We clear unexploded and suspect devices for councils, rail and police, and as you know we build our own field kit. I want a six-wheeled bomb disposal robot with an arm, a claw and cameras, worked from a safe distance by radio or by cable. We'd build about 40 a year for our crews. It has to go through an 800 mm doorway, turn on the spot in a corridor and get over a 125 mm kerb. It should travel at 2.8 km/h or better. Stowed with an empty claw, it must fit a van space 1.75 m long and 1.35 m high.

The arm must lift 27 kg stretched out ahead, at least 1.4 m beyond the front wheels. I'd also like it to swing a quarter turn either way. The claw should open to 250 mm, hold round and flat things, and take a removable carrier for our X-ray plates. One camera should look from 1.5 m up. We need two firing lines for our disruptors, dead until someone has turned a key on the robot and the operator has armed it. Jobs run to two hours, mostly creeping or standing, in rain and mud. It runs on 24 V, and crews must be able to swap the batteries in the field.

Aim for 275 kg ready to work and $60,000 each in parts and shop time. If those two fight, the price wins. We have machining, sheet metal, welding and electronics benches, and good outside suppliers for castings, mouldings, gears, rubber, printing, forgings, extrusions and plating. Don't spend on tooling that 40 a year can't pay back.

**Design reasoning**

**1. What sets the size**

The worst case is 27 kg at full reach, straight ahead. The load and the arm's own weight then pull the centre of mass about 0.4 m ahead of the middle axle (estimate), so the front axle must stand further out than that. The doorway limits the tyres, and the kerb sets the belly height.

**2. Six wheels, so that a kerb passes from axle to axle**

Tyres of 406 x 180 mm stand at a pitch of 476 mm, which leaves 70 mm between them. Four wheels on the same end axles would clear this kerb, but would leave 546 mm in which rubble can ground the belly. Tracks would cross both, but they need special belts and idlers. The belly is flush at 146 mm and the width is 725 mm. The hull is 340 mm wide, 12.5 mm clear of each tyre.

**3. Two motors and chains**

- Six hub motors would need six sealed drives and six controller channels. Two 750 W gearmotors and six roller chains serve the price better.
- The output turns at 250 deg/s: π x 0.406 m x 250/360 = 0.89 m/s, or 3.2 km/h.
- The wheel drive's sprockets have 14 teeth. The chain clears the floor liner by 2 mm; with 15 teeth it would touch.
- Shaft distances of 12, 18 and 30 pitches give even link counts. Each axle housing slides in slots, and a jack screw tensions its chain.

**4. Folding 2 m of arm into the van**

From the shoulder, the grip must reach about 1.85 m. A rigid boom of that length doesn't fit the van, and a telescopic one would slide under the full bending moment. I fold a 560 mm upper arm back over the hull and bring a forearm of 1,064 mm, elbow to wrist, forward above it. A 150 mm slide moves the claw straight ahead and gives some margin on the reach.

**5. Screw actuators at shoulder and elbow**

- A rotary reducer for over 1,000 N m is dear and heavy, so ball-screw actuators do this work.
- Shoulder: 27 x 9.81 x 2.02 m = 535 N m. The arm adds about 500 N m. On the 64 mm lever that is about 16 kN, from a 20 kN actuator.
- Elbow: 27 x 9.81 x 1.53 m = 405 N m. The forearm adds about 270 N m. On a 67 mm lever that is 10 kN, from a 16 kN actuator.
- An actuator straight onto the forearm would lose three quarters of its lever at the ends of a 150 degree swing (cos 75° = 0.26). A rocker and link keep it between 67 and 89 mm.
- The upper arm is a 60 x 80 x 5 mm tube in 6061. At the shoulder end, 1,040 N m over 24 cm³ at the screw holes gives 43 MPa. The elbow actuator pushes 83 mm to one side and adds up to 10,000 N x 83 mm over 18 cm³, or 46 MPa. Together that is 89 MPa, a third of the 275 MPa at which 6061-T6 yields.
- The shoulder actuator's thrust closes through the turret plate, which is 30 mm of 7075. I estimate 150 MPa there and 250 MPa in the plate under one cheek's heel, too near the yield of 6061. This 7075 yields at about 460 MPa. Fatigue there and at the arm's screw holes has still to be worked out before release.

**6. The smaller axes**

| Axis | Need | Rated |
|---|---|---|
| Slew | about 1,240 N m of overhang from the slew axis x sin 11° = 237 N m on a side slope | 250 N m |
| Slide | about 1,160 N with guide friction (estimate) | 1,200 N |
| Wrist pitch | 27 x 9.81 x 0.316 = 84 N m, plus the claw | 155 N m |
| Wrist roll | 27 kg held 110 mm off the axis, 29 N m | 30 N m |
| Camera lift | about 30 N | 200 N |

Slew, slide and roll have under a tenth in hand, and the slew and roll sums leave out bearing and seal friction. I must work all three out more closely; any that falls short needs a stronger motor or more reduction.

The slew pinion walks round a fixed gear, whose bore passes the trunk cable. Spherical plain bearings at the shoulder forgive small errors between its bolted cheeks.

**7. A claw for round and flat things**

A screw pulls a nut with 4.4 kN, and the nut swings two parallel linkages. Shut, each jaw gets 2,200 N x 20.6/128 = 350 N; wider open it gets more. At a friction of 0.6, two rubber tips hold 420 N against a weight of 265 N. Rain or mud can halve that friction, and 210 N would drop the load. The grip screw and its motor must pull harder, by an amount that wet trials must show. The motor already fills the roll spindle, so a thicker one needs a larger spindle and bearings, and the slide's drive must be checked with the added weight. A vee behind each tip holds round things by form, such as the 70 mm tube of the tool carrier. The jaws open to 300 mm.

**8. Lead-acid batteries, for the price**

Four 12 V, 45 Ah blocks give 24 V and 90 Ah, and weigh 57 kg. Lithium would save roughly 35 kg, but price comes first. The blocks sit in a drawer through the tail. It stops at 400 mm and then comes out onto a trolley. The power leads have insulated plugs pulled by hand. Two 13 cm² vents air the cells.

**9. Firing lines that stay dead**

Both circuits are shorted and cut off on both poles until the arming relay and their own relay close. Their feed needs the key on the tail and a separate switch on the main board. A stop button disarms them.

**10. Cables across moving joints**

A trunk rises through the turret to a board there. A second harness follows the upper arm, clamped on both sides of the elbow. Glands and split entries close the electronics spaces. A slip ring feeds the claw, so the roll is endless. Three boards, in hull, turret and forearm, share a CAN bus.

**Making it, 40 a year**

- Hull: laser-cut 6061 plate, welded. The sides and tail frame are drilled after welding, so distortion doesn't move their holes.
- Guards, hood and battery tray: 5052 sheet, cut and bent.
- Axle housings, axles and hubs: turned. Castings would need the same bores machined, plus patterns.
- Knuckles, cheeks, wrist housing and camera cases: milled from solid.
- Arm and slide: sawn extrusion. The slide's four faces are milled to run in acetal guides.
- Gears: hobbed 42CrMo4.
- Chain case, wrist cowl and turret box: printed PA12, which needs no mould.
- Load-sharing dowel holes are reamed through both pieces together, and the pieces stay as marked sets.
- Bought: motors, actuators, slewing ring, bearings, chains, wheels, mast, camera modules and radios.

**Assembly and service**

1. Weld, drill and paint the hull; fit axles, motors and chains.
2. Load the battery drawer and slide it in; lay the hull wiring; fit the nose and the deck with its slewing ring.
3. Build upper arm, turret plate and forearm frame on the bench, then set them on the ring.
4. Add slew drive, shoulder actuator, hood, slide, wrist, mast and claw.
5. Fit the camera head on the mast, close the covers, mount guards and wheels.
6. Set sensor zeros; test stops, brakes and lift.

Covers on deck, nose, turret and forearm give access to the plugs and boards.

**Check against the brief**

- 800 mm doorway: met, 725 mm.
- Van space: met with the claw pointing straight down, about 1,550 mm long and 1,200 mm high.
- 125 mm kerb: belly met at 146 mm before tyre sag; climbing to be tested.
- 2.8 km/h: met by gearing, 3.2 km/h.
- Turning on the spot: to be tested. I estimate 185 N m a side, above the 140 N m rating but below the 350 N m peak, so long turning will heat the motors. How long they may turn must be worked out from their duty curves before release. With the claw down, the robot sweeps a circle about 1.75 m across: how wide are your corridors?
- 27 kg at 1.4 m: reach met, with the grip 1,575 mm beyond the front tyres; the lift is to be tested. The slide has only 40 N in hand. The centre of mass then lies only about 75 mm behind the front axle (estimate), so full reach is for standing on level ground, and a load must be drawn in before the robot drives; on a slope the controller reads a tilt sensor and stops the arm short.
- Quarter turn either way: missed at full reach. The robot would tip at about 42 degrees, so the controller stops at 28. Drawn in, the whole slew is free. More at full reach would take fold-out outriggers, with their weight and cost: will drawing the arm in first do?
- 250 mm claw: opening met, 300 mm; a safe hold on heavy, wet flat things is not. The carrier is there, but its fit to your X-ray plates is to be tested.
- Camera at 1.5 m: met, about 1.74 m.
- Two hours: to be tested. It allows an average of about 30 A.
- Battery swap: met by changing the whole drawer for a charged spare, with a trolley and two hexagon keys, but it is slow: 12 screws in the deck hatch and 11 in the tail must come out. The spare needs its own main board, contactor, fuses and isolator, which cost extra. Without a spare, the electronics above the blocks and the blocks' terminals must come off too, which also takes a spanner.
- Rain and mud: to be spray-tested. The electronics sit behind seals, but the slide's screw is open from below and needs a bellows on each side of its nut. They aren't in the model yet, and their folds will take some of the slide's stroke.
- Firing lines, 24 V, radio and cable: met in the circuit; interlocks and the range of both links to be tested.
- 275 kg: missed. It comes to about 306 kg (estimate), and the cheaper batteries account for the excess. Lithium would put the loaded centre of mass at (333 x 0.40 + 35 x 0.15) / 298 = 0.465 m, about 10 mm behind the front axle. Can you accept 306 kg?
- $60,000: not costed; suppliers' quotes and shop hours must be added up first. Two drive motors, lead-acid cells and no moulds serve it.

Other limits: the wrist pitches fully up only with the slide 100 mm out, and the motor floor sees about 160 MPa at peak torque (estimate). Beside its welds 6061-T6 yields at about 115 MPa, so I must work out the stress there, and thicken the floor if it is too high.

I have yet to put the stronger grip drive, its changes to the wrist and the slide's bellows into the model below, and I won't release the robot for building without them.

design.py (build123d, millimetres) builds the pieces and their assembly, and ends with product, the parts list, where each made piece names the folder of its shop programs. Its other words: bodies: what moves as one, the first standing still; joins: how the copies of a body hold; joints: a tree, each at 0 in the pose drawn; stops: copies that meet at the end of a range; loops: pins that close a linkage; couples: gears, screws, belts and cables; rolls: how it runs on the floor; order: each copy with the way it comes from, and how far; show: about six seconds of the product at work; along: threaded on before the wire is fixed; yearly: how many are made in a year; spec: the ratings, loads, sizes and flows of such a product; drives: what moves each axis; tools: tool points with their payload; harnesses: wires and cables with their ends, holds and runs, cut to length; tolerances: datums, sizes and fits that matter, by piece. Part 1 of 7:

FILE: design.py
"""Six-wheeled bomb disposal robot: chain-driven hull, turret, folding arm, sliding wrist, parallel gripper and camera mast."""

from collections import defaultdict, namedtuple
from contextlib import contextmanager
from functools import cache
from math import acos, asin, atan2, ceil, cos, degrees, dist, pi, radians, sin, sqrt, tan

from build123d import *


# The robot faces -y; left and right are the viewer's. Plates and housings are drawn about the datum of their link,
# turned pieces about their own axis.
RIGHT, LEFT, BACK, FRONT, UP, DOWN = (1, 0, 0), (-1, 0, 0), (0, 1, 0), (0, -1, 0), (0, 0, 1), (0, 0, -1)
SIDES = (-1, 1)
CUT = Mode.SUBTRACT
RUN = 0.05  # off the shaft of a running or slip fit
TIGHT = 0.04  # on the shaft of a press fit
HEX_PLAY = 0.1  # off the flats of a shaft in a broached hexagon that has a set screw
SEAT = 0.02  # off the bore of a bearing seat that has no retainer


def polar(radius, angle, centre=(0, 0)):
    return centre[0] + radius * cos(radians(angle)), centre[1] + radius * sin(radians(angle))


def heading(a, b):
    return degrees(atan2(b[1] - a[1], b[0] - a[0]))


def apex(a, from_a, b, from_b):
    """The point at those distances, left of the way from a to b."""
    return polar(from_a, heading(a, b) + degrees(acos((from_a ** 2 + dist(a, b) ** 2 - from_b ** 2) / (2 * from_a * dist(a, b)))), a)


def axes(origin, z_dir, x_dir=None):
    return Plane(origin=origin, x_dir=x_dir, z_dir=z_dir).location


# ---------------------------------------------------------------- Standard parts
CAP, BUTTON, SUNK, HEX, GRUB = "ISO4762", "ISO7380", "ISO10642", "ISO4017", "ISO4026"
HEAD_NAMES = {CAP: "Cap", BUTTON: "Button", SUNK: "Countersunk", HEX: "Hexagon", GRUB: "Set"}
PITCH = {3: 0.5, 4: 0.7, 5: 0.8, 6: 1, 8: 1.25, 10: 1.5, 12: 1.75, 16: 2, 20: 2.5}
TAP_DRILL = {3: 2.5, 4: 3.3, 5: 4.2, 6: 5, 8: 6.8, 10: 8.5, 12: 10.2, 16: 14}
CLEARANCE = {3: 3.4, 4: 4.5, 5: 5.5, 6: 6.6, 8: 9, 10: 11, 12: 13.5}
HEADS = {  # diameter, height, key
    CAP: {3: (5.5, 3, 2.5), 4: (7, 4, 3), 5: (8.5, 5, 4), 6: (10, 6, 5), 8: (13, 8, 6), 10: (16, 10, 8)},
    BUTTON: {4: (7.6, 2.2, 2.5), 5: (9.5, 2.75, 3), 6: (10.5, 3.3, 4), 8: (14, 4.4, 5)},
    SUNK: {3: (6.72, 1.86, 2), 4: (8.96, 2.48, 2.5), 5: (11.2, 3.1, 3), 6: (13.44, 3.72, 4), 8: (17.92, 4.96, 5), 10: (22.4, 6.2, 6)},
    HEX: {6: (10, 4, 10), 12: (18, 7.5, 18)},
}
BEARINGS = {"6206": (30, 62, 16), "GE40": (40, 62, 22), "GE35": (35, 55, 20), "GE20": (20, 35, 12), "6005": (25, 47, 12), "71909": (45, 68, 12)}
SPHERES = {"GE40": (53, 3), "GE35": (47, 2.5), "GE20": (29, 2)}  # ISO 12240-1: the ball, and how far it stands out of the outer ring
BUSHES = {20: 23, 30: 34, 40: 44}  # ISO 3547: bore and outside
KEYS = {10: (3, 3, 1.8), 20: (6, 6, 3.5), 22: (6, 6, 3.5), 30: (8, 7, 4)}  # DIN 6885: shaft, then width, height, depth in the shaft
TWO_KEYS = (0, 180)
DOWEL, SHORT_DOWEL, SMALL_DOWEL, SHIM = (8, 24), (8, 18), (5, 12), 1.6  # ISO 2338 pins, and the thickness of an ISO 7089 M6 washer
DOWEL_PLAY, DOWEL_TRAVEL, DOWEL_LEAD_IN = 0.05, 2, 0.5  # across and along the slot that takes one dowel of a pair, and at a blind seat's mouth
RETAINING_RINGS = {20: (19, 1.2), 30: (28.6, 1.5)}  # DIN 471: shaft, then groove and thickness
Chain = namedtuple("Chain", "pitch roller tooth inside outside plate")
CHAIN_10B = Chain(15.875, 10.16, 9, 9.65, 17, 14.7)  # ISO 606
CHAIN_08B = Chain(12.7, 8.51, 7, 7.75, 15, 11.8)
# A set of like screws: grip is what they clamp, out the way their heads face, seats the points under the heads.
Screws = namedtuple("Screws", "kind d length grip out seats")

# ---------------------------------------------------------------- Pose
TURRET_ANGLE, ARM_ANGLE, PITCH_ANGLE, ROLL_ANGLE, TILT_ANGLE = 3, 27, 28, -4, 24

# ---------------------------------------------------------------- Wheels and their drive
WIDTH, TYRE_D, TYRE_W, TYRE_KNOBS, RIM_D, RIM_W = 725, 406, 180, 22, 203, 136
AXLE_Z = TYRE_D / 2
AXLE_PITCH = 30 * CHAIN_10B.pitch
AXLES = {"front": -AXLE_PITCH, "middle": 0, "rear": AXLE_PITCH}
MOTOR_Y = -18 * CHAIN_10B.pitch
AXLE_D, SPROCKET_TEETH, SPROCKET_W, WASHER_T = 30, 14, 24, 7
# Along an axle, outward from the hull's side
AXLE_IN, BEARING_IN, BEARING_OUT, COLLAR, HUB_IN, HUB_FACE, HUB_OUT, AXLE_OUT = -58, -10, 54, 70, 83, 100, 122, 152
HOUSING_SPIGOT, FLANGE_D, FLANGE_FLATS, FLANGE_T, HUB_PILOT = 72, 144, 104, 8, 56
# To tension its chain, a jack screw pushes each axle housing away from the motor, along slots
HOUSING_TRAVEL, TAKE_UP, TENSIONER_H, JACK_Z = 16, 14, 15, 6
MOTOR_FACE, MOTOR_SEAT = 94, 97

# ---------------------------------------------------------------- Hull
HULL_X, WALL = 170, 10
INSIDE_X = HULL_X - WALL
NOSE_Y, STEP_Y, HULL_END = -550, -215, 548
BELLY_Z, NOSE_Z, HULL_Z, DECK_Z = 146, 285, 410, 420
FLOOR_T = 10  # the floor holds the gearmotors against the pull of their chains
FLOOR_Z = BELLY_Z + FLOOR_T
GASKET, SPONGE, DECK_LIP = 2, 3, 4  # steel limiters keep the gap in which the sponge is squeezed by a third
TAIL_Y, TAIL_WINDOW = HULL_END + GASKET + WALL, (-140, 140, FLOOR_Z, 394)
SILL_Y = STEP_Y - 13
NOSE_LID_Z = NOSE_Z + GASKET + 4
SHELF_Z, SHELF_TOP, SHELF_Y, RIB_X, GUSSET_X = 313, 321, -500, 124, 114
PLINTH_TOP, DRIVE_CAMERA_Y = 343, -425
GUARD_X, GUARD_Z, GUARD_T, GUARD_R, GUARD_DROP = 315, 448, 3, 4, 143
BEACONS = [(-58, -405, PLINTH_TOP - 3), (58, -405, PLINTH_TOP - 3), (0, -190, DECK_Z)]
DRAWER_Z, DRAWER_TRAVEL = FLOOR_Z + 2, 400
DRAWER_RAIL, DRAWER_RAIL_H, LIP_END, CATCH_Y, CATCH_Z, HANDLE_X, HANDLE_Z = (103, 118, 70, HULL_END), 20, 435, 526, DRAWER_Z + 13, 80, 176
LIP_POST, LIP_T = 30, 4
LIP_Z = DRAWER_Z + DRAWER_RAIL_H + LIP_POST
BATTERY, BATTERY_Z = (197, 165, 170), DRAWER_Z + 2
BATTERY_YS = [-97 + 166 * k for k in range(4)]
BATTERY_TOP, POLE = BATTERY_Z + BATTERY[2], (78, 50)
STOP_YS = (-185, 489)
TRAY_Z = BATTERY_TOP + GASKET + 6
AMPLIFIER_Z = TRAY_Z + 13
AMPLIFIER_Y, FUSE_Y, MAIN_BOARD_Y, CONTACTOR_Y = -105, 120, 310, 445
LINK_CENTRES, LINK_W = BATTERY_YS[1] - BATTERY_YS[0] - 2 * POLE[1], 20
FUSES, CONTACTOR, BRANCH_FUSES = Pos(0, FUSE_Y, TRAY_Z), Pos(0, CONTACTOR_Y, TRAY_Z), Pos(-LINK_CENTRES, CONTACTOR_Y, TRAY_Z)
POWER_POST, POWER_POST_H, LUG_T, PLUG_SEAT, PLUG_EXIT = Pos(78, 431, TRAY_Z), 22, 2, 10, (30, 0, 22)
PANEL_Z, ISOLATOR_X, TAIL_STOP_X, SOCKET_XS, ARMING_KEY = 365, 75, -20, (-75, -120), (-98, 315)
HATCH = (-140, 140, 215, 520)
# The batteries' gas is aired through 13 cm2 each way (EN 62485-2): in low at the tail, out at the top
VENT_D, AIR_IN, AIR_OUT = 50, axes((0, TAIL_Y, 235), BACK), Pos(0, 470, DECK_Z + 5)
EYE_YS, EYE_Z = (-243, 243), 262  # between the tyres, round the centre of mass
BOARDS = {"Main board": (110, 150), "Turret board": (96, 140), "Forearm board": (150, 146)}
BOARD_T, BOARD_R, BOARD_RIM, PILLAR_H = 1.6, 3, 5, 8

# ---------------------------------------------------------------- Turret: about its axis, heights from the floor
TURRET = Rot(0, 0, TURRET_ANGLE)
RING_D, RING_RACE, RING_BORE, PLATE_Z, PLATE_T, CABLE_BORE, GEAR_SEAT, SLEW_PILOT = 335, 272, 214, 465, 30, 50, 60, 50
PLATE_TOP = PLATE_Z + PLATE_T
SLEW_MODULE, SLEW_TEETH, SLEW_PINION, SLEW_RIM, SLEW_SHAFT, SLEW_KEY = 2.5, 48, 17, (17, 41), 22, 45
PINION_X, PINION_Z, PINION_W, PINION_L = -SLEW_MODULE * (SLEW_TEETH + SLEW_PINION) / 2, 435, 28, 50
SHOULDER, SHOULDER_D, SHOULDER_RANGE = (-230, 605), 40, 125
CHEEK_T, CHEEK_XS, CHEEK_FOOT = 25, (-72.5, 108.5), (-276, -128)
LEVER_X, LEVER_T, LEVER_LENGTH, LEVER_ANGLE = -145, 25, 128, -118
LEVER_HEX, KNUCKLE_HEX, STUD_D = 35, 41, 30
LEVER_TIP = polar(LEVER_LENGTH, LEVER_ANGLE, SHOULDER)
POST_X, POST_T, POST_TOP, POST_FOOT = -184, 20, (245, 883), (-92, 110)
PIN_D, EYE_W, BALL_W, FORK_W, FORK_GAP, FORK_L = 20, 26, 16, 41, 20.6, 54
SHOULDER_STROKE, ELBOW_STROKE, RAM_GEARBOX, RAM_GUIDE = 228, 208, (36, 86), 60  # at full stroke the ball nut and rod guide are still in the tube
RAM_SOCKET = (0, 60, 233)
BOX, BOX_TOP = (-36, 140, -78, 102), PLATE_TOP + 82
TURRET_BOARD = (84, 13)

# ---------------------------------------------------------------- Upper arm: from the shoulder along +y
UPPER_ARM = TURRET * Pos(0, *SHOULDER) * Rot(ARM_ANGLE, 0, 0)
ARM_LENGTH, ARM_X, ARM_W, ARM_H, ARM_WALL, KNUCKLE_R, KNUCKLE_NECK, TONGUE = 560, -25, 60, 80, 5, 42, 65, 60
ARM_LEFT, ARM_RIGHT = ARM_X - ARM_W / 2, ARM_X + ARM_W / 2
ELBOW, ELBOW_D = polar(ARM_LENGTH, ARM_ANGLE, SHOULDER), 35
RAM_X = 58
# The elbow's actuator swings a rocker on the upper arm, and a link leads on to the forearm: its lever is 67 to 89 over the whole range
EAR, EAR_R, ROCKER_LENGTH, ROCKER_T, ROCKER_SEAT, ELBOW_LINK, ELBOW_LINK_T = (-40, -58), 25, 160, 8, 40, 100, 20
ROCKER_IN = FORK_W / 2 + 0.2
ROCKER_OUT = ROCKER_IN + ROCKER_T
# Rockers and link are faced to their thickness; the play beside each crank spacer takes the tolerance of the rolled web
ROCKER_GROOVE, CRANK_PLAY = ROCKER_OUT + 0.2, 0.8

# ---------------------------------------------------------------- Forearm: from the elbow along -y
FOREARM = TURRET * Pos(0, *ELBOW)
FORE_X, FORE_IN, FORE_LOW, FORE_TOP, LID_TOP, FORE_TAIL = 100, 92, -60, 85, 89, 55
CRANK = polar(80, 157)
ROCKER_PIVOT = polar(dist((0, 0), EAR), heading((0, 0), EAR) + ARM_ANGLE)
ROCKER_TIP = apex(ROCKER_PIVOT, ROCKER_LENGTH, CRANK, ELBOW_LINK)
RAM_PIN = (ELBOW[0] + ROCKER_TIP[0], ELBOW[1] + ROCKER_TIP[1])
WEB_X, WEB_T, BULKHEAD_Y = 12, 12, -340
GUIDE_YS, GUIDE_T, LINER_W, LINER_LIP = (-615, -785), 20, 70, 4
BOARD_SHELF_Z, FORE_BOARD_Y, FORE_HATCH = -6, -530, (-76, 76, -602, -462)
NOSE_EDGE, NOSE_SLOPE, HOOD_T = (-954, -56), 50, 2
HOOD = Plane(Pos(0, *NOSE_EDGE) * Rot(NOSE_SLOPE, 0, 0))
SCALLOP_R, SCALLOP_DEPTH = 40, 12  # the wrist cowl swings through the hood's lower edge
PERCH_Y, PERCH_ANGLE = 126, -22  # the arm camera looks down at the gripper
SIGHT_X, SIGHT_Y, SIGHT_Z, SIGHT_BORE_X, MICROPHONE_Z = 78, -795, 127, 94, 90
RADIO_Y, RADIO_Z, RADIO_XS = -375, -52, (-131, -176)
STOP_BUTTON, AERIAL, SPEAKER = (-45, -215), (-26, -70), (-725, 42)
FIRING_X, FIRING_Y, FIRING_Z = FORE_X + 10, -856, -82

# ---------------------------------------------------------------- Slide and wrist
SLIDE_Z, SLIDE_W, SLIDE_WALL, SLIDE_TAIL, SLIDE_STROKE, SLIDE_LEAD, SCREW_Z = -110, 59, 5, -445, 150, 4, -40
SLIDE_STOCK, SLIDE_R = 60, 8  # the tube as extruded, before its four faces are milled
YOKE_Y, YOKE_T, YOKE_X, YOKE_CHEEK = GUIDE_YS[1] - GUIDE_T - LINER_LIP, 30, 60, 15
PITCH_TEETH, PITCH_CENTRES, PITCH_CHAIN_X, PITCH_TAKE_UP = (24, 12), 176.1, 89, 3  # a chain of 46 links
TRUNNION_HEX, PITCH_SHAFT, PITCH_HUB, PITCH_CASE_D, PITCH_SOCKET = 22, 20, 27.5, 90, (-33, 0, -46)
PITCH_MOTOR_Y = YOKE_Y - YOKE_T - 1 - PITCH_TAKE_UP - PITCH_CASE_D / 2
WRIST_Y = PITCH_MOTOR_Y - PITCH_CENTRES
WIRE_COVER, WIRE_COVER_RIM, WIRE_COVER_H, WIRE_ROOM = axes((YOKE_X + YOKE_CHEEK, WRIST_Y, SLIDE_Z), RIGHT, BACK), (-27, 52, -27, 27), 20, 18
WRIST = FOREARM * Pos(0, WRIST_Y, SLIDE_Z) * Rot(90 + PITCH_ANGLE, 0, 0)  # z along the tool
WRIST_D, WRIST_FLAT, WRIST_BACK, WRIST_FRONT, WRIST_COVER, WRIST_WIRES_X = 116, 52, -25, 42, -31, 38
ROLL_MODULE, ROLL_TEETH, ROLL_PINION, ROLL_GEAR_Z, ROLL_SHAFT = 1, 62, 20, -12, 10
ROLL_CASE_D, ROLL_CASE_L, ROLL_MOTOR_D, ROLL_MOTOR_L, GRIP_MOTOR_L = 56, 32, 48, 76, 100
ROLL_MOTOR_Y = -ROLL_MODULE * (ROLL_TEETH + ROLL_PINION) / 2

# ---------------------------------------------------------------- Gripper: z along the tool, the jaws open along y
GRIPPER = WRIST * Rot(0, 0, ROLL_ANGLE)
PALM_Z, PALM_TOP, PALM_X, JAW_PLATE, LINK_X = 88, 104, 20, 6, 13.5
PIVOTS, LINK_LENGTH, LINK_CRANK, CRANK_ANGLE, GRIP_LEAD = ((35, 138), (59, 123)), 130, 23, 106, 2
GRIP_OPENING, GRIP_SCREW, NUT_TONGUE, NUT_Y, NUT_SLOT = 300, 70, 8, 26, (6.1, 17.5)
CARRIER_D, CARRIER_LENGTH, CARRIER_SHIFT, GRIP_Z, PAD_T, PAD_SET = 70, 284, -14, 316, 3, 11
VEE_ANGLE, JAW_Y, JAW_ROOT, JAW_TIP = 30, 24, GRIP_Z - 30, GRIP_Z + 46  # each jaw is a vee for round things, with a tip for flat ones
TIP_Y, TIP_PAD = JAW_Y + PAD_T, 16  # the rubber on the tip stands ahead of all metal
VEE_Y = (CARRIER_D / 2 + PAD_T) / cos(radians(VEE_ANGLE))
LINK_ANGLE = degrees(acos((JAW_Y + PAD_SET - PIVOTS[0][0]) / LINK_LENGTH))
KNUCKLES = [polar(LINK_LENGTH, LINK_ANGLE, p) for p in PIVOTS]
CRANK_PIN = polar(LINK_CRANK, LINK_ANGLE + CRANK_ANGLE, PIVOTS[0])
CARRIER = GRIPPER * Pos(CARRIER_SHIFT, 0, GRIP_Z) * Rot(22, 0, 0)  # z along its prong
SOCKET_X, CAP_XS, RAIL_ANGLE = 82, (-128, 128), -176

# ---------------------------------------------------------------- Mast, head and cameras
MAST_Y, MAST_FOOT, MAST_DS, MAST_STROKE = -400, -132, (70, 61, 52, 43, 34), 600
MAST_BOSS, MAST_SOCKET_Z = (-10, 10, -40, 0), 50  # the boss of its socket passes a notch in the lid, which the flange covers
HEAD_Z, HEAD_X, HEAD_Y, HEAD_H, HEAD_WALL, HEAD_PANEL, TILT_Z = 122, 42, 38, 82, 6, 1, 51
HEAD = FOREARM * Pos(0, MAST_Y, HEAD_Z)
TILT = HEAD * Pos(0, 0, TILT_Z) * Rot(TILT_ANGLE, 0, 0)
CRADLE_X, CRADLE_T, CRADLE_R, CRADLE_TOP = 56, 3, 4, 72
# A camera: from the middle of its lens, looking along -y
FACE_W, CAMERA_W, CAMERA_H, FACE_T, CAMERA_L, LENS_D, LAMP_D = 130, 76, 70, 34, 120, 36, 26
LAMPS, CAMERA_FEET, CAMERA_GLAND_Z = [(-43, 10), (43, 10)], (76, 100), 10
HEAD_CAMERA = (0, -65, CRADLE_TOP + CAMERA_H / 2)
ARM_CAMERA = Pos(0, PERCH_Y, 0) * Rot(PERCH_ANGLE, 0, 0) * Pos(0, -55, CAMERA_H / 2)  # on the hood


# ---------------------------------------------------------------- Screws
def ring(diameter, count, z, start=0, centre=(0, 0)):
    return [(*polar(diameter / 2, start + 360 * k / count, centre), z) for k in range(count)]


def grid(xs, ys, zs):
    return [(x, y, z) for x in xs for y in ys for z in zs]


def both(screws):
    """The same set on the left and on the right."""
    return [screws._replace(out=(s * screws.out[0], *screws.out[1:]), seats=[(s * x, y, z) for x, y, z in screws.seats]) for s in SIDES]


def point(frame, p):
    return tuple((frame * Pos(*p)).position)


def way(frame, d):
    return tuple((frame * Pos(*d)).position - frame.position)


def moved(screws, frame):
    return screws._replace(out=way(frame, screws.out), seats=[point(frame, p) for p in screws.seats])


def axle_frame(side, y):
    return axes((side * HULL_X, y, AXLE_Z), (side, 0, 0), UP)


def from_motor(y):
    return 1 if y > MOTOR_Y else -1


def slot_y(y):
    """The middle of the slots of the axle at y."""
    return y + from_motor(y) * (TAKE_UP - HOUSING_TRAVEL / 2)


def tensioner_frame(side, y):
    return axes((side * HULL_X, y - from_motor(y) * FLANGE_D / 2, AXLE_Z), (side, 0, 0), (0, from_motor(y), 0))


def board_holes(name):
    w, h = BOARDS[name]
    return [(s * (w / 2 - BOARD_RIM), k * (h / 2 - BOARD_RIM)) for s in SIDES for k in (-1, 0, 1)]


def pillars(name, x, y, z):
    return Screws(None, 3, 5, 0, UP, [(x + u, y + v, z) for u, v in board_holes(name)])


# x is up. Over an axle housing's whole travel a sealed land parts its slots from the hull's opening, and its lowest threads clear the floor's weld
HOUSING_SCREWS = Screws(CAP, 6, 20, FLANGE_T + SHIM, UP, grid((-36, 36), (-46, 46), [FLANGE_T + SHIM]) + grid([44], (-14, 14), [FLANGE_T + SHIM]))
WHEEL_BOLTS = Screws(HEX, 12, 20, 5, UP, ring(101.6, 4, HUB_FACE + 5, 45))  # 4 on 4 inches
END_SCREW = Screws(SUNK, 8, 25, WASHER_T, UP, [(0, 0, WASHER_T)])
MOTOR_SCREWS = Screws(SUNK, 10, 30, FLOOR_T, DOWN, grid((20, 80), (MOTOR_Y - 38, MOTOR_Y + 38), [BELLY_Z]))
TENSIONER_SCREWS = Screws(CAP, 6, 25, TENSIONER_H, UP, grid([-11], (-12, 12), [TENSIONER_H]))
JACK_SCREW = Screws(GRUB, 8, 35, 0, LEFT, [(-35, 0, JACK_Z)])
FLOOR_LINER_SCREWS = Screws(SUNK, 3, 8, 2, UP, grid((-128, 0, 128), (-190, -60), [DRAWER_Z]))
DRAWER_RAIL_SCREWS = Screws(SUNK, 6, 25, DRAWER_Z - BELLY_Z, DOWN, grid([sum(DRAWER_RAIL[:2]) / 2], (100, 240, 380, 505), [BELLY_Z]))
LIP_SCREWS = Screws(CAP, 6, 45, LIP_POST + LIP_T, UP, grid([sum(DRAWER_RAIL[:2]) / 2], (120, 270, 420), [LIP_Z + LIP_T]))
HANDLE_SCREWS = Screws(SUNK, 8, 90, TAIL_Y - STOP_YS[1] + 5, FRONT, grid((-HANDLE_X, HANDLE_X), [STOP_YS[1] - 5], [HANDLE_Z]))
TRAY_SCREWS = Screws(CAP, 5, 16, 6, UP, grid((-40, 40), STOP_YS, [TRAY_Z]))
AMPLIFIER_SCREWS = Screws(CAP, 4, 10, 4, UP, grid((-50, 50), (-58, 58), [4]))
FUSE_SCREWS = Screws(CAP, 4, 10, 4, UP, grid([0], (-36, 36), [4]))
CONTACTOR_SCREWS = Screws(CAP, 4, 10, 4, UP, grid((-36, 36), [0], [4]))
POWER_POST_STUD, CONTACT_STUD = Screws(None, 6, 6, 0, UP, [(0, 0, 0)]), Screws(None, 6, 12, LUG_T, UP, [(0, 0, POWER_POST_H + LUG_T)])
MAIN_PILLARS = pillars("Main board", 0, MAIN_BOARD_Y, TRAY_Z)
NOSE_COVER_SCREWS = Screws(BUTTON, 4, 12, 4, FRONT, grid((-58, 0, 58), [NOSE_Y - 4], (177, 265)) + grid((-98, 98), [NOSE_Y - 4], [221]))
NOSE_LID_SCREWS = Screws(BUTTON, 5, 16, 6, UP, grid((-165, 165), (-525, -437, -349, -261), [NOSE_LID_Z]) + grid((-60, 60), (NOSE_Y + 5, SILL_Y + 6), [NOSE_LID_Z]))
RIB_SCREWS = Screws(BUTTON, 5, 25, 15, FRONT, grid((-RIB_X, RIB_X), [NOSE_Y - 15], (180, 260)))
SHELF_SCREWS = Screws(BUTTON, 5, 20, 8, UP, grid((-RIB_X, -25, 25, RIB_X), [-475], [SHELF_TOP]))
GUSSET_SCREWS = Screws(BUTTON, 5, 16, 6, FRONT, grid((18 - GUSSET_X, GUSSET_X - 18), [STEP_Y - 6], (358, 392)))
TAIL_SCREWS = Screws(BUTTON, 6, 20, WALL + GASKET, BACK, grid((-150, 150), [TAIL_Y], (170, 240, 310, 380)) + grid((-80, 0, 65), [TAIL_Y], [402]))
DECK_SCREWS = Screws(CAP, 6, 25, 10, UP, grid((-165, 165), (-190, -135, -80, 80, 130, 230, 380, 530), [DECK_Z]) + grid((-45, 45), (STEP_Y + 5, HULL_END - 5), [DECK_Z]))
HATCH_SCREWS = Screws(BUTTON, 5, 16, 5, UP, grid((-148, 148), (260, 370, 480), [DECK_Z + 5]) + grid((-90, 0, 90), (207, 528), [DECK_Z + 5]))
GUARD_SCREWS = Screws(BUTTON, 6, 12, GUARD_T, RIGHT, grid([HULL_X + GUARD_T], (-190, 190), (322, 372)))
ISOLATOR_SCREWS = Screws(CAP, 4, 12, 4, UP, ring(68, 4, 4, 45))
RING_SCREWS = Screws(CAP, 8, 25, 10, DOWN, ring(308, 12, HULL_Z, 15))
SLEW_GEAR_SCREWS = Screws(CAP, 8, 25, 10, DOWN, ring(82, 6, -10))
TURRET_SCREWS = Screws(SUNK, 10, 50, PLATE_T, UP, ring(240, 12, PLATE_TOP))
SLEW_MOTOR_SCREWS = Screws(CAP, 6, 20, 8, UP, grid((-31, 31), (-31, 31), [8]))
CHEEK_SCREWS = Screws(SUNK, 10, 50, PLATE_T, DOWN, grid((*CHEEK_XS, ARM_X), (-261, -221, -181, -141), [PLATE_Z]))
POST_SCREWS = Screws(SUNK, 10, 50, PLATE_T, DOWN, grid([POST_X], (-55, -20, 40, 90), [PLATE_Z]))
OUTER_RING_DOWELS, INNER_RING_DOWELS = ring(308, 2, DECK_Z, 90), ring(240, 2, PLATE_Z, 105)
FOOT_DOWELS = grid((*CHEEK_XS, ARM_X), (-241, -161), [PLATE_TOP]) + grid([POST_X], (10, 65), [PLATE_TOP])
BOX_SCREWS = Screws(BUTTON, 5, 12, 5, UP, grid((BOX[0] + 8, BOX[1] - 8), (BOX[2] + 8, BOX[3] - 8), [BOX_TOP + 5]))
BOX_FEET = Screws(CAP, 5, 16, 5, UP, grid((-12, 82), (BOX[2] + 11, BOX[3] - 11), [PLATE_TOP + 5]))
TURRET_PILLARS = pillars("Turret board", *TURRET_BOARD, PLATE_TOP)
ARM_SCREWS = [Screws(BUTTON, 8, 20, ARM_WALL, (s, 0, 0), grid([ARM_X + s * ARM_W / 2], (80, 110, ARM_LENGTH - 110, ARM_LENGTH - 80), (-22, 22))) for s in SIDES]
RETAINER_SCREWS = Screws(BUTTON, 4, 12, 3, UP, ring(73, 4, 3, 45))
ELBOW_SCREWS = Screws(CAP, 5, 12, 5, UP, ring(58, 4, 5, 45))
CRANK_PIN_SCREWS = Screws(CAP, 5, 12, 5, UP, ring(42, 2, 5, 90))
FRAME_SCREWS = Screws(BUTTON, 6, 20, 8, RIGHT, grid([FORE_X], [BULKHEAD_Y - 6] + [y - GUIDE_T / 2 for y in GUIDE_YS], (-46, 8)) + grid([FORE_X], [BULKHEAD_Y - 6], [68]))
BOARD_SHELF_SCREWS = Screws(BUTTON, 4, 16, 8, RIGHT, grid([FORE_X], (-570, -490), [BOARD_SHELF_Z - 4]))
WEB_SCREWS = Screws(CAP, 6, 25, 12, FRONT, grid([WEB_X + WEB_T / 2], [BULKHEAD_Y - 12], (-42, 15, 65)))
FORE_PILLARS = pillars("Forearm board", 0, FORE_BOARD_Y, BOARD_SHELF_Z)
LID_SCREWS = Screws(BUTTON, 4, 12, 4, UP, grid((-96, 96), (-760, -650, -440, -290, -140, 10), [LID_TOP]) + grid([WEB_X + WEB_T / 2], (-290, -140, 0), [LID_TOP]))
FORE_HATCH_SCREWS = Screws(BUTTON, 4, 8, 4, UP, grid((-83, 83), (-598, -532, -466), [LID_TOP + 4]))
LINER_SCREWS = Screws(SUNK, 3, 12, LINER_LIP, FRONT, grid((-41, 41), [-GUIDE_T - LINER_LIP], (SLIDE_Z - 22, SLIDE_Z + 22)))
SLIDE_MOTOR = axes((0, -GUIDE_T, SCREW_Z), BACK, RIGHT)
SLIDE_MOTOR_SCREWS = Screws(SUNK, 4, 30, GUIDE_T, UP, ring(35, 4, GUIDE_T, 45))
NUT_SCREWS = Screws(CAP, 6, 30, 16, UP, grid((-19, 19), [SLIDE_TAIL - 10], [SLIDE_Z + SLIDE_W / 2 + 12]))
PERCH_SCREWS = Screws(BUTTON, 4, 6, HOOD_T, UP, grid((-28, 28), [PERCH_Y - 14], [0]))
HOOD_SCREWS = moved(Screws(BUTTON, 4, 10, HOOD_T, RIGHT, grid([FORE_X + HOOD_T], (70, 118, 166), [-48])), HOOD.location)
CLEAT_SCREWS = Screws(BUTTON, 4, 12, HOOD_T + 3, DOWN, grid((-28, 28), [34], [-HOOD_T - 3]))
SIGHT_SCREWS = Screws(CAP, 8, 75, 60, UP, grid((-SIGHT_X, SIGHT_X), [SIGHT_Y], [FORE_TOP + 60]))
MICROPHONE_SCREWS = Screws(CAP, 4, 12, 5, FRONT, grid((-SIGHT_BORE_X - 13, -SIGHT_BORE_X + 13), [SIGHT_Y - 60], [SIGHT_Z - 10]))
RADIO_SHELF_SCREWS = Screws(BUTTON, 5, 12, 3, LEFT, grid([-FORE_X - 3], (RADIO_Y - 48, RADIO_Y, RADIO_Y + 52), [RADIO_Z + 28]))
RADIO_SCREWS = Screws(BUTTON, 4, 10, 3, DOWN, grid([0], (-45, 45), [-3]))
SPEAKER_SCREWS = Screws(CAP, 3, 10, 3, UP, ring(60, 4, 3, 45))
FIRING_SCREWS = Screws(CAP, 4, 20, 12, RIGHT, grid([FORE_X + 12], [FIRING_Y + 5], (-53, -43)))
YOKE_SCREWS = Screws(SUNK, 6, 30, YOKE_CHEEK, RIGHT, grid([YOKE_X + YOKE_CHEEK], [YOKE_Y - YOKE_T / 2], (SLIDE_Z - 16, SLIDE_Z, SLIDE_Z + 16)))
# Dowels carry the pitch moment: with 27 kg, 2.1 kN each in the left yoke cheek and 2.2 kN in the drive trunnion
YOKE_DOWELS = {s: grid([s * YOKE_X], [YOKE_Y - YOKE_T / 2], (SLIDE_Z - 31, SLIDE_Z + 31)) for s in SIDES}
TRUNNION_DOWEL_YS = (-20, 20)
PITCH_MOTOR = axes((-YOKE_X, PITCH_MOTOR_Y, SLIDE_Z), LEFT, BACK)
PITCH_MOTOR_SCREWS = Screws(CAP, 6, 25, YOKE_CHEEK + SHIM, UP, grid((-36, 36), (-12, 12), [YOKE_CHEEK + SHIM]))
PITCH_TENSIONER = axes((-YOKE_X, PITCH_MOTOR_Y - PITCH_CASE_D / 2, SLIDE_Z), RIGHT, BACK)
CHAIN_CASE_SCREWS = Screws(CAP, 4, 30, 22, LEFT, grid([-YOKE_X - YOKE_CHEEK - 22], (WRIST_Y + 62, WRIST_Y + 105), [SLIDE_Z]))
WIRE_COVER_SCREWS = Screws(CAP, 4, 30, WIRE_COVER_H, UP, grid((-21, 46), (-21, 21), [WIRE_COVER_H]))
TRUNNION_SCREWS = Screws(SUNK, 6, 16, 7, UP, ring(46, 4, 7, 45))
WRIST_CAP_SCREWS = Screws(SUNK, 4, 20, 10, UP, ring(88, 6, WRIST_FRONT + 10, 30))
WRIST_COVER_SCREWS = Screws(CAP, 4, 20, 10, DOWN, ring(100, 4, WRIST_COVER - 4, 45))
WRIST_DOWELS = grid((-24, 24), [-42], [WRIST_BACK])
ROLL_GEAR_SCREWS = Screws(CAP, 3, 20, 12, DOWN, ring(39, 6, ROLL_GEAR_Z))
SMALL_MOTOR_SCREWS = Screws(SUNK, 3, 12, 6, UP, ring(26, 4, 6, 45))
SLIP_RING_SCREWS = Screws(CAP, 3, 8, 2, DOWN, ring(30, 2, WRIST_COVER - 2))
PALM_SCREWS = Screws(SUNK, 6, 25, 16, UP, grid((-11, 11), (-29, 29), [PALM_TOP]))
PALM_PLATE_SCREWS = Screws(BUTTON, 6, 16, JAW_PLATE, RIGHT, grid([PALM_X + JAW_PLATE], (-42, 42), [PALM_Z + 8]))
JAW_SCREWS = Screws(BUTTON, 5, 16, JAW_PLATE, RIGHT, grid([PALM_X + JAW_PLATE], [43], (GRIP_Z - 20, GRIP_Z + 20)))
RAIL_SCREWS = Screws(CAP, 6, 25, 15, UP, grid(CAP_XS, [0], [CARRIER_D / 2 + 12]))
MAST_SCREWS = Screws(CAP, 4, 10, 5, UP, grid((-35, 35), (-35, 35), [LID_TOP + 5]))
SERVO_SCREWS = Screws(SUNK, 3, 12, HEAD_WALL, UP, grid((-12, 12), (-20, 20), [HEAD_WALL]))
PAN_SERVO, TILT_SERVO = axes((0, 0, HEAD_WALL), DOWN, RIGHT), axes((HEAD_X - HEAD_WALL, 0, TILT_Z), RIGHT, UP)
HEAD_SCREWS = Screws(CAP, 3, 10, 3, BACK, grid((-37, 37), [HEAD_Y + 3], (5, HEAD_H - 5)))
TILT_HUB_SCREWS = Screws(BUTTON, 4, 10, CRADLE_T, UP, ring(24, 3, 0, 60))
FACE_SCREWS = Screws(CAP, 3, 40, FACE_T, FRONT, grid((-32, 32), [0], (-29, 29)))
MODULE_SCREWS = Screws(CAP, 3, 8, 2, BACK, grid((-24, 24), [FACE_T - 2], [-19]))
CLIP_SCREW = Screws(BUTTON, 4, 8, 2, UP, [(14, 0, 2)])


def camera_screws(grip, length):
    return Screws(CAP, 5, length, grip, DOWN, grid([0], CAMERA_FEET, [-CAMERA_H / 2 - grip]))


def entry_screws(length):
    return Screws(CAP, 4, 25, ENTRY_T, UP, grid((-length / 2 - 9, length / 2 + 9), (-16, 16), [ENTRY_T]))


# Cable clips (bore; z off the face, the cable along y, the screw toward x) and glands (thread, bore; z outward)
TRAY_CLIPS = {
    "charge": (4, axes((-48, 215, TRAY_Z), UP, RIGHT)),
    "tail": (8, axes((-108, 440, TRAY_Z), UP, LEFT)),
    **{name: (10, axes((122, y, TRAY_Z), UP, LEFT)) for name, y in (("fused front", 200), ("fused rear", 420))},
}
HULL_CLIPS = {
    **{name: (10, axes((INSIDE_X, y, 360), LEFT, DOWN)) for name, y in (("feed front", -20), ("feed middle", 200))},
    **{name: (bore, axes((-INSIDE_X, y, z), RIGHT, DOWN)) for name, bore, y, z in (("nose", 7, -20, 360), ("waist", 8, 200, 360), ("return", 10, 280, 335))},
}
DECK_CLIPS = {"trunk": (12, axes((75, 190, HULL_Z), DOWN, (-1, -1, 0)))}
TURRET_CLIPS = {"shoulder": (10, axes((-155, 40, PLATE_TOP), UP, RIGHT))}
ARM_CLIPS = {
    "low": (16, axes((ARM_RIGHT, 160, -27), RIGHT, UP)),
    "middle": (16, axes((ARM_RIGHT, 230, -27), RIGHT, UP)),
    "high": (16, axes((ARM_LEFT, 420, -27), LEFT, UP)),
}
FORE_CLIPS = {
    "elbow": (16, axes((-FORE_IN, -190, 55), RIGHT, DOWN)),
    "bay": (7, axes((-FORE_IN, -420, 35), RIGHT, DOWN)),
    "web": (3, axes((WEB_X, -160, 62), LEFT, DOWN)),
    "feeder": (3, axes((-FORE_IN, -450, 66), RIGHT, DOWN)),
    "stop": (4, axes((-52, -405, BOARD_SHELF_Z), UP, LEFT)),
    "wrist": (12, axes((FORE_IN, -670, -30), LEFT, BACK)),
    **{f"firing {k}": (4, axes((s * FORE_IN, -740, -35), (-s, 0, 0), BACK)) for k, s in enumerate(SIDES, 1)},
}
YOKE_CLIPS = {"wrist": (12, axes((YOKE_X + YOKE_CHEEK, -842, SLIDE_Z), RIGHT, UP))}
LID_CLIPS = {"head": (6, axes((-72, -270, LID_TOP), UP, RIGHT)), "sight": (7, axes((84, -720, LID_TOP), UP, BACK))}
HEAD_CLIPS = {"wall": (4, axes((-14, HEAD_WALL - HEAD_Y, TILT_Z), BACK, UP))}
LAMP_GROMMETS = [(x, STEP_Y, SHELF_TOP + 8) for x, _, _ in BEACONS[:2]]
HULL_GLANDS = {"camera": (12, 5, axes((0, STEP_Y, PLINTH_TOP + CAMERA_H / 2 + CAMERA_GLAND_Z), FRONT))}
PANEL_WALL, PANEL_NUT_H = 3, 3  # where a nut holds a gland or lamp in a printed wall
PLATE_GLANDS = {"axis": (20, 12, axes((0, 0, PLATE_Z), DOWN))}  # it only grips: both its sides are inside the slewing bearing's seals
LID_GLANDS = {"gland": (12, 6, Pos(-72, -385, LID_TOP))}
FORE_GLANDS = {"microphone": (12, 4, axes((-FORE_X, -735, 55), LEFT))}
COVER_GLANDS = {"roll": (12, 6, axes((WIRE_COVER_RIM[1], 0, WIRE_COVER_H / 2), RIGHT))}
CAMERA_GLANDS = {name: (12, bore, axes((0, CAMERA_L, CAMERA_GLAND_Z), BACK)) for name, bore in (("drive", 5), ("arm", 5), ("head", 6))}
# Across the jackets of the cables that pass a seal
JACKETS = {"supply": 8.5, "bus": 7, "slew": 6.5, "shoulder": 9, "elbow": 7.5, "pitch": 5.5, "roll": 6, "slide": 5, "firing 1": 4, "firing 2": 4, "camera": 4.4, "laser": 3,
           "microphone": 3.5, "speaker": 4, "stop": 4, "modem": 5, "video": 4, "aerial": 2.8}
# A shared gland's seal has a hole for each cable: thread, seat, the circle of the holes, and the cables round it from x
SHARED_GLANDS = {
    "Arm": (32, axes((12, BOX[2], PLATE_TOP + 26), FRONT, UP), 12.5, ("bus", "elbow", "supply")),
    "Drive": (32, axes((BOX[0], 64, PLATE_TOP + 45), LEFT, UP), 11, ("slew", "shoulder")),
    "Radio": (20, axes((-FORE_X, -520, 55), LEFT, UP), 7, ("aerial", "modem", "video")),
    "Sight": (16, axes((FORE_X, -765, 0), RIGHT, UP), 5.2, ("camera", "laser")),
}
BOX_GLANDS, SIDE_GLANDS = ("Arm", "Drive"), ("Radio", "Sight")
# Split cable entries shut the forearm's electronics bay, on the cut-outs of 24- and 10-pole heavy-duty connectors: length, seat, and the place of each cable's grommet
ENTRY_H, ENTRY_T = 36, 17
ENTRIES = {
    "Front": (112, axes((0, GUIDE_YS[0] - GUIDE_T, 50), FRONT, RIGHT),
              {"microphone": (-44, 9), "slide": (-44, -9), "firing 1": (-22, -9), "firing 2": (0, -9), "roll": (0, 9), "pitch": (22, 9), "camera": (22, -9),
               "laser": (44, -9), "speaker": (44, 9)}),
    "Rear": (65, axes((-41, BULKHEAD_Y, 40), BACK, RIGHT), {"bus": (-23, 9), "supply": (-5, 9), "aerial": (-23, -9), "stop": (-5, -9)}),
}


# ---------------------------------------------------------------- Features
def side_at(x):
    return Plane.YZ.offset(x)


def front_at(y):
    return Plane.XZ.offset(-y)


def level_at(z):
    return Plane.XY.offset(z)


def outline(*corners, mode=Mode.ADD):
    """A polygon in the sketch; a corner's third number is its radius."""
    with BuildSketch(mode=Mode.PRIVATE) as shape:
        Polygon(*[c[:2] for c in corners], align=None)
        for u, v, radius in (c for c in corners if len(c) == 3):
            fillet(shape.vertices().sort_by_distance((u, v, 0))[0], radius)
    add(shape.sketch, mode=mode)


def rect(u0, u1, v0, v1, radius=0, mode=Mode.ADD):
    with Locations(((u0 + u1) / 2, (v0 + v1) / 2)):
        if radius:
            RectangleRounded(u1 - u0, v1 - v0, radius, mode=mode)
        else:
            Rectangle(u1 - u0, v1 - v0, mode=mode)


def grown(box, by):
    return box[0] - by, box[1] + by, box[2] - by, box[3] + by


def discs(diameter, *centres, mode=Mode.ADD):
    with Locations(*[c[:2] for c in centres or [(0, 0)]]):
        Circle(diameter / 2, mode=mode)


def slots(width, travel, *centres, turn=0):
    with Locations(*[c[:2] for c in centres]):
        SlotCenterToCenter(travel, width, rotation=turn, mode=CUT)


def lobe(a, radius_a, b, radius_b, mode=Mode.ADD):
    """Two circles and the tangents between them."""
    along, spread = heading(a, b), degrees(acos((radius_a - radius_b) / dist(a, b)))
    a0, a1, b0, b1 = (polar(r, along + s * spread, c) for c, r in ((a, radius_a), (b, radius_b)) for s in SIDES)
    with BuildSketch(mode=Mode.PRIVATE) as shape:
        with BuildLine():
            ThreePointArc(a1, polar(-radius_a, along, a), a0)
            Line(a0, b0)
            ThreePointArc(b0, polar(radius_b, along, b), b1)
            Line(b1, a1)
        make_face()
    add(shape.sketch, mode=mode)


def block(x0, x1, y0, y1, z0, z1, mode=Mode.ADD):
    with Locations((x0, y0, z0)):
        Box(x1 - x0, y1 - y0, z1 - z0, align=Align.MIN, mode=mode)


def rod(diameter, start, along, length, mode=Mode.ADD):
    with Locations(axes(start, along)):
        Cylinder(diameter / 2, length, align=(Align.CENTER, Align.CENTER, Align.MIN), mode=mode)


def hexagon(flats, z0, z1, mode=Mode.ADD, turn=0):
    with BuildSketch(level_at(z0), mode=Mode.PRIVATE) as shape:
        RegularPolygon(flats / 2, 6, major_radius=False, rotation=turn)
    extrude(shape.sketch, amount=z1 - z0, mode=mode)


def six_flats(flats, z0, z1):
    """Cuts a hexagon on a shaft along z, with a flat toward x."""
    with BuildSketch(level_at(z0), mode=Mode.PRIVATE) as scrap:
        discs(2 * flats)
        RegularPolygon(flats / 2, 6, major_radius=False, rotation=30, mode=CUT)
    extrude(scrap.sketch, amount=z1 - z0, mode=CUT)


def turned(*corners, mode=Mode.ADD):
    """A section of (diameter, z) revolved about z; a corner's third number is its chamfer."""
    points, section = [Vector(c[0] / 2, c[1]) for c in corners], []
    for k, (corner, here) in enumerate(zip(corners, points)):
        beside = (points[k - 1], points[(k + 1) % len(points)])
        section += [here + (p - here).normalized() * corner[2] for p in beside] if len(corner) == 3 else [here]
    with BuildSketch(Plane.XZ, mode=Mode.PRIVATE) as shape:
        Polygon(*section, align=None)
    revolve(shape.sketch, Axis.Z, mode=mode)


def sleeve(bore, outside, length, edge=0.5):
    with BuildPart() as part:
        turned((bore, 0, edge), (outside, 0, edge), (outside, length, edge), (bore, length, edge))
    return part.part


@cache
def clearance_hole(kind, d, grip):
    head = HEADS[SUNK][d][0] if kind == SUNK else 0
    mouth = [(head, 0), (CLEARANCE[d], (CLEARANCE[d] - head) / 2)] if head else [(CLEARANCE[d], 0)]
    with BuildPart(mode=Mode.PRIVATE) as hole:
        turned((0, 0), *mouth, (CLEARANCE[d], -grip - 0.5), (0, -grip - 0.5))
    return hole.part


@cache
def tapped_hole(d, grip, length):
    """The thread runs two pitches past the screw's tip, and the tap drill three more."""
    thread = round(length + 2 * PITCH[d] + 0.4)
    drilled, core = thread + 3 * PITCH[d], TAP_DRILL[d]
    with BuildPart(mode=Mode.PRIVATE) as hole:
        turned((0, -grip), (d, -grip), (d, -thread), (core, -thread), (core, -drilled), (0, -drilled - 0.3 * core))
    return hole.part


def clear(*sets):
    add([axes(p, s.out) * clearance_hole(s.kind, s.d, s.grip) for s in sets for p in s.seats], mode=CUT)


def tap(*sets, through=0):
    """Tapped holes for these screws: blind, or through a wall of that thickness."""
    add([axes(p, s.out) * tapped_hole(s.d, s.grip, s.grip + through if through else s.length) for s in sets for p in s.seats], mode=CUT)


def inserts(*sets):
    """The tapped holes of a bought unit."""
    for s in sets:
        for p in s.seats:
            rod(s.d, Vector(p) - Vector(s.out) * s.grip, -Vector(s.out), s.length - s.grip + 2.5, CUT)


def clip_screws(clips):
    return [moved(CLIP_SCREW, at) for _, at in clips.values()]


def gland_holes(*glands, wall=12):
    for d, _, at in glands:
        rod(d, at.position, way(at, DOWN), wall, CUT)


def seal_holes(gland):
    _, _, circle, cables = SHARED_GLANDS[gland]
    return dict(zip(cables, ring(circle, len(cables), 0)))


def dowel_depth(dowel):
    return dowel[1] / 2 + 3


def dowel_slot(pair, dowel=DOWEL, mode=CUT):
    """The first dowel of a pair fits across the line between them and is free along it, so their distance may scatter."""
    with Locations(pair[0][:2]):
        SlotCenterToCenter(DOWEL_TRAVEL, dowel[0] + DOWEL_PLAY, rotation=heading(*pair), mode=mode)


def blind_dowel_slot(part, pair, dowel=DOWEL):
    """In the piece's underside, with a lead-in."""
    with BuildSketch(level_at(pair[0][2]), mode=Mode.PRIVATE) as slot:
        dowel_slot(pair, dowel, Mode.ADD)
    extrude(slot.sketch, amount=dowel_depth(dowel), mode=CUT)
    chamfer(part.faces().sort_by(Axis.Z)[0].inner_wires().sort_by_distance(pair[0])[0].edges(), DOWEL_LEAD_IN)


def dowel_holes(places, into, dowel=DOWEL):
    d, depth = dowel[0], dowel_depth(dowel)
    with BuildPart(mode=Mode.PRIVATE) as hole:
        turned((0, 0), (d + 2 * DOWEL_LEAD_IN, 0), (d, DOWEL_LEAD_IN), (d, depth), (0, depth + 0.3 * d))
    add([axes(p, into) * hole.part for p in places], mode=CUT)


def key_seat(shaft, z0, length, angles=(0,)):
    """DIN 6885 A seats in a shaft along z."""
    width, _, depth = KEYS[shaft]
    for angle in angles:
        with BuildSketch(Plane(Rot(0, 0, angle) * side_at(shaft / 2 - depth).location), mode=Mode.PRIVATE) as seat:
            with Locations((0, z0 + length / 2)):
                SlotOverall(length, width, rotation=90)
        extrude(seat.sketch, amount=depth, mode=CUT)


def keyway_top(shaft):
    _, height, depth = KEYS[shaft]
    return shaft / 2 + height - depth + 0.3


def keyway(shaft, z0, z1, angles=(0,)):
    for angle in angles:
        with Locations(Rot(0, 0, angle)):
            block(0, keyway_top(shaft), -KEYS[shaft][0] / 2, KEYS[shaft][0] / 2, z0, z1, CUT)

def ring_groove(shaft, z):
    """The corners of a pin's end, with a DIN 471 groove from z. The ring bears no thrust, so the land beyond it is short."""
    (root, thickness), d = RETAINING_RINGS[shaft], shaft - RUN
    return (d, z), (root, z), (root, z + thickness + 0.1), (d, z + thickness + 0.1), (d, z + 2.8, 0.4), (0, z + 2.8)


def bend(flange, a, b, angle, radius, thickness):
    """A bend along a flange's edge from a to b. Gives the next flange's plane: x along the edge from a, y away from the bend."""
    edge = flange.location * Pos(*a) * Rot(0, 0, heading(a, b))
    centre = thickness + radius if angle > 0 else -radius
    with BuildSketch(Plane(edge * Plane.XZ.location), mode=Mode.PRIVATE) as section:
        rect(0, dist(a, b), 0, thickness)
    revolve(section.sketch, Axis(point(edge, (0, 0, centre)), way(edge, RIGHT if angle > 0 else LEFT)), abs(angle))
    return Plane(edge * Pos(0, 0, centre) * Rot(angle, 0, 0) * Pos(0, 0, -centre))


BACKLASH = 0.06  # of the module, off each gear


def gear_teeth(module, teeth, z0, z1):
    """Cuts 20 degree involute gaps into a blank, leaving a tooth on +x."""
    pitch = module * teeth / 2
    base, root, tip = pitch * cos(radians(20)), pitch - 1.25 * module, pitch + 1.1 * module

    def flank(radius, side):
        pressure = acos(min(base / radius, 1))
        half_tooth = (pi / 2 - BACKLASH) / teeth + tan(radians(20)) - radians(20) - tan(pressure) + pressure
        return polar(radius, 180 / teeth + side * (180 / teeth - degrees(half_tooth)))

    with BuildSketch(mode=Mode.PRIVATE) as gap:
        with BuildLine():
            for s in SIDES:
                ThreePointArc(flank(max(base, root), s), flank(pitch, s), flank(tip, s))
                if base > root:
                    Line(flank(root, s), flank(base, s))
            Line(flank(root, -1), flank(root, 1))
            Polyline(flank(tip, -1), polar(tip + module, 180 / teeth), flank(tip, 1))
        make_face()
    with BuildSketch(level_at(z0), mode=Mode.PRIVATE) as gaps:
        with PolarLocations(0, teeth):
            add(gap.sketch)
    extrude(gaps.sketch, amount=z1 - z0, dir=UP, mode=CUT)


def pitch_radius(chain, teeth):
    return chain.pitch / 2 / sin(pi / teeth)


def sprocket_d(chain, teeth):
    return round(2 * pitch_radius(chain, teeth) + 0.65 * chain.roller)


def sprocket_teeth(chain, teeth):
    """Cuts the mean ISO 606 gaps into a blank, the first on +x: a roller seat between two flanks that curve away."""
    seat, flank = 0.505 * chain.roller + 0.035 * chain.roller ** (1 / 3), chain.roller * (0.06 * (teeth + 2) + 0.004 * (teeth ** 2 + 180))
    end, sweep = 115 + 45 / teeth, degrees(chain.roller / flank)
    with BuildSketch(mode=Mode.PRIVATE) as gap:
        with BuildLine():
            ThreePointArc(polar(seat, end), (-seat, 0), polar(seat, -end))
            flanks = [ThreePointArc(*[polar(-flank, s * (end + share * sweep), polar(seat + flank, s * end)) for share in (0, 0.5, 1)]) for s in SIDES]
            Line(flanks[0] @ 1, flanks[1] @ 1)
        make_face()
    with BuildSketch(mode=Mode.PRIVATE) as gaps:
        with PolarLocations(pitch_radius(chain, teeth), teeth):
            add(gap.sketch)
    extrude(gaps.sketch, amount=chain.tooth, dir=UP, mode=CUT)


def chain_pins(chain, teeth, centres, first_seat=90):
    """The pins of a chain round a sprocket at the origin, with a seat at that angle, and one on +x."""
    r0, r1 = (pitch_radius(chain, z) for z in teeth)
    lean = degrees(asin((r0 - r1) / centres))
    span = centres * cos(radians(lean)) / chain.pitch
    wraps = teeth[0] * (180 + 2 * lean) / 360, teeth[1] * (180 - 2 * lean) / 360
    links, pins = sum(wraps) + 2 * span, []
    for k in range(round(links)):
        s = k + ((first_seat - 90 + lean) * teeth[0] / 360) % 1
        if s <= wraps[0]:
            pins.append(polar(r0, 90 - lean + s * 360 / teeth[0]))
        elif (s := s - wraps[0]) <= span:
            pins.append(polar(s * chain.pitch, lean, polar(r0, lean - 90)))
        elif (s := s - span) <= wraps[1]:
            pins.append(polar(r1, lean - 90 + s * 360 / teeth[1], (centres, 0)))
        else:
            pins.append(polar((s - wraps[1]) * chain.pitch, 180 - lean, polar(r1, 90 - lean, (centres, 0))))
    return pins


# ---------------------------------------------------------------- Hull
def make_hull_side():
    with BuildPart() as part:
        with BuildSketch(side_at(INSIDE_X)):
            outline((NOSE_Y, BELLY_Z), (HULL_END, BELLY_Z), (HULL_END, HULL_Z), (STEP_Y, HULL_Z), (STEP_Y, NOSE_Z), (NOSE_Y, NOSE_Z))
            slots(HOUSING_SPIGOT + 0.4, HOUSING_TRAVEL, *[(slot_y(y), AXLE_Z) for y in AXLES.values()])
            discs(CLEARANCE[12], *[(y, EYE_Z) for y in EYE_YS], mode=CUT)
        extrude(amount=WALL)
        for y in AXLES.values():
            tap(moved(HOUSING_SCREWS, axle_frame(1, slot_y(y))), moved(TENSIONER_SCREWS, tensioner_frame(1, y)), through=WALL)
        tap(GUARD_SCREWS, *[s for screws in clip_screws(HULL_CLIPS) for s in both(screws)], through=WALL)
        tap(DECK_SCREWS, NOSE_LID_SCREWS)
    return part.part


def make_hull_floor():
    with BuildPart() as part:
        block(-INSIDE_X, INSIDE_X, NOSE_Y, HULL_END, BELLY_Z, FLOOR_Z)
        clear(*both(MOTOR_SCREWS), *both(DRAWER_RAIL_SCREWS))
        tap(FLOOR_LINER_SCREWS, through=FLOOR_T)
    return part.part


def make_floor_liner():
    """The battery drawer slides on it, and it keeps the chains off the floor"""
    half = [(152, STEP_Y, 5), (152, HULL_END - 15), (138, HULL_END - 15), (138, HULL_END)]
    with BuildPart() as part:
        with BuildSketch(level_at(FLOOR_Z)):
            outline(*half, *[(-x, *rest) for x, *rest in reversed(half)])
        extrude(amount=DRAWER_Z - FLOOR_Z)
        clear(FLOOR_LINER_SCREWS, *both(DRAWER_RAIL_SCREWS))
    return part.part


def make_drawer_rail():
    """With a lead-in at the tail; the left one is turned over"""
    x0, x1, y0, y1 = DRAWER_RAIL
    with BuildPart() as part:
        with BuildSketch(level_at(DRAWER_Z)):
            outline((x0, y0), (x1, y0), (x1, y1), (x0 + 9, y1, 2), (x0, y1 - 15, 5))
        extrude(amount=DRAWER_RAIL_H)
        rod(8, (x0, CATCH_Y, CATCH_Z), RIGHT, x1 - x0, CUT)
        tap(DRAWER_RAIL_SCREWS, LIP_SCREWS, through=DRAWER_RAIL_H)
    return part.part


def make_drawer_lip():
    """It holds the tray's rim down, so that the open drawer can't tip"""
    _, x1, y0, _ = DRAWER_RAIL
    with BuildPart() as part:
        with BuildSketch(level_at(LIP_Z)):
            x0 = BATTERY[0] / 2 + 1
            outline((x0, y0), (x1, y0), (x1, LIP_END), (x0 + 8, LIP_END), (x0, LIP_END - 15))
        extrude(amount=LIP_T)
        clear(LIP_SCREWS)
    return part.part


def make_lip_post():
    return sleeve(CLEARANCE[6], 14, LIP_POST)


NOSE_WINDOW = (-86, 86, 188, 254)  # to reach the motors' brakes and encoders


def make_nose_wall():
    with BuildPart() as part:
        with BuildSketch(front_at(NOSE_Y + WALL)):
            rect(-INSIDE_X, INSIDE_X, FLOOR_Z, NOSE_Z)
            rect(*NOSE_WINDOW, 10, CUT)
        extrude(amount=WALL)
        tap(NOSE_COVER_SCREWS, RIB_SCREWS, through=WALL)
        tap(NOSE_LID_SCREWS)
    return part.part


def make_hull_bulkhead():
    with BuildPart() as part:
        with BuildSketch(front_at(STEP_Y + WALL)):
            rect(-INSIDE_X, INSIDE_X, NOSE_Z, HULL_Z)
            discs(9, *[(x, z) for x, _, z in LAMP_GROMMETS], mode=CUT)
        extrude(amount=WALL)
        gland_holes(*HULL_GLANDS.values())
        tap(GUSSET_SCREWS, through=WALL)
        tap(DECK_SCREWS)
    return part.part
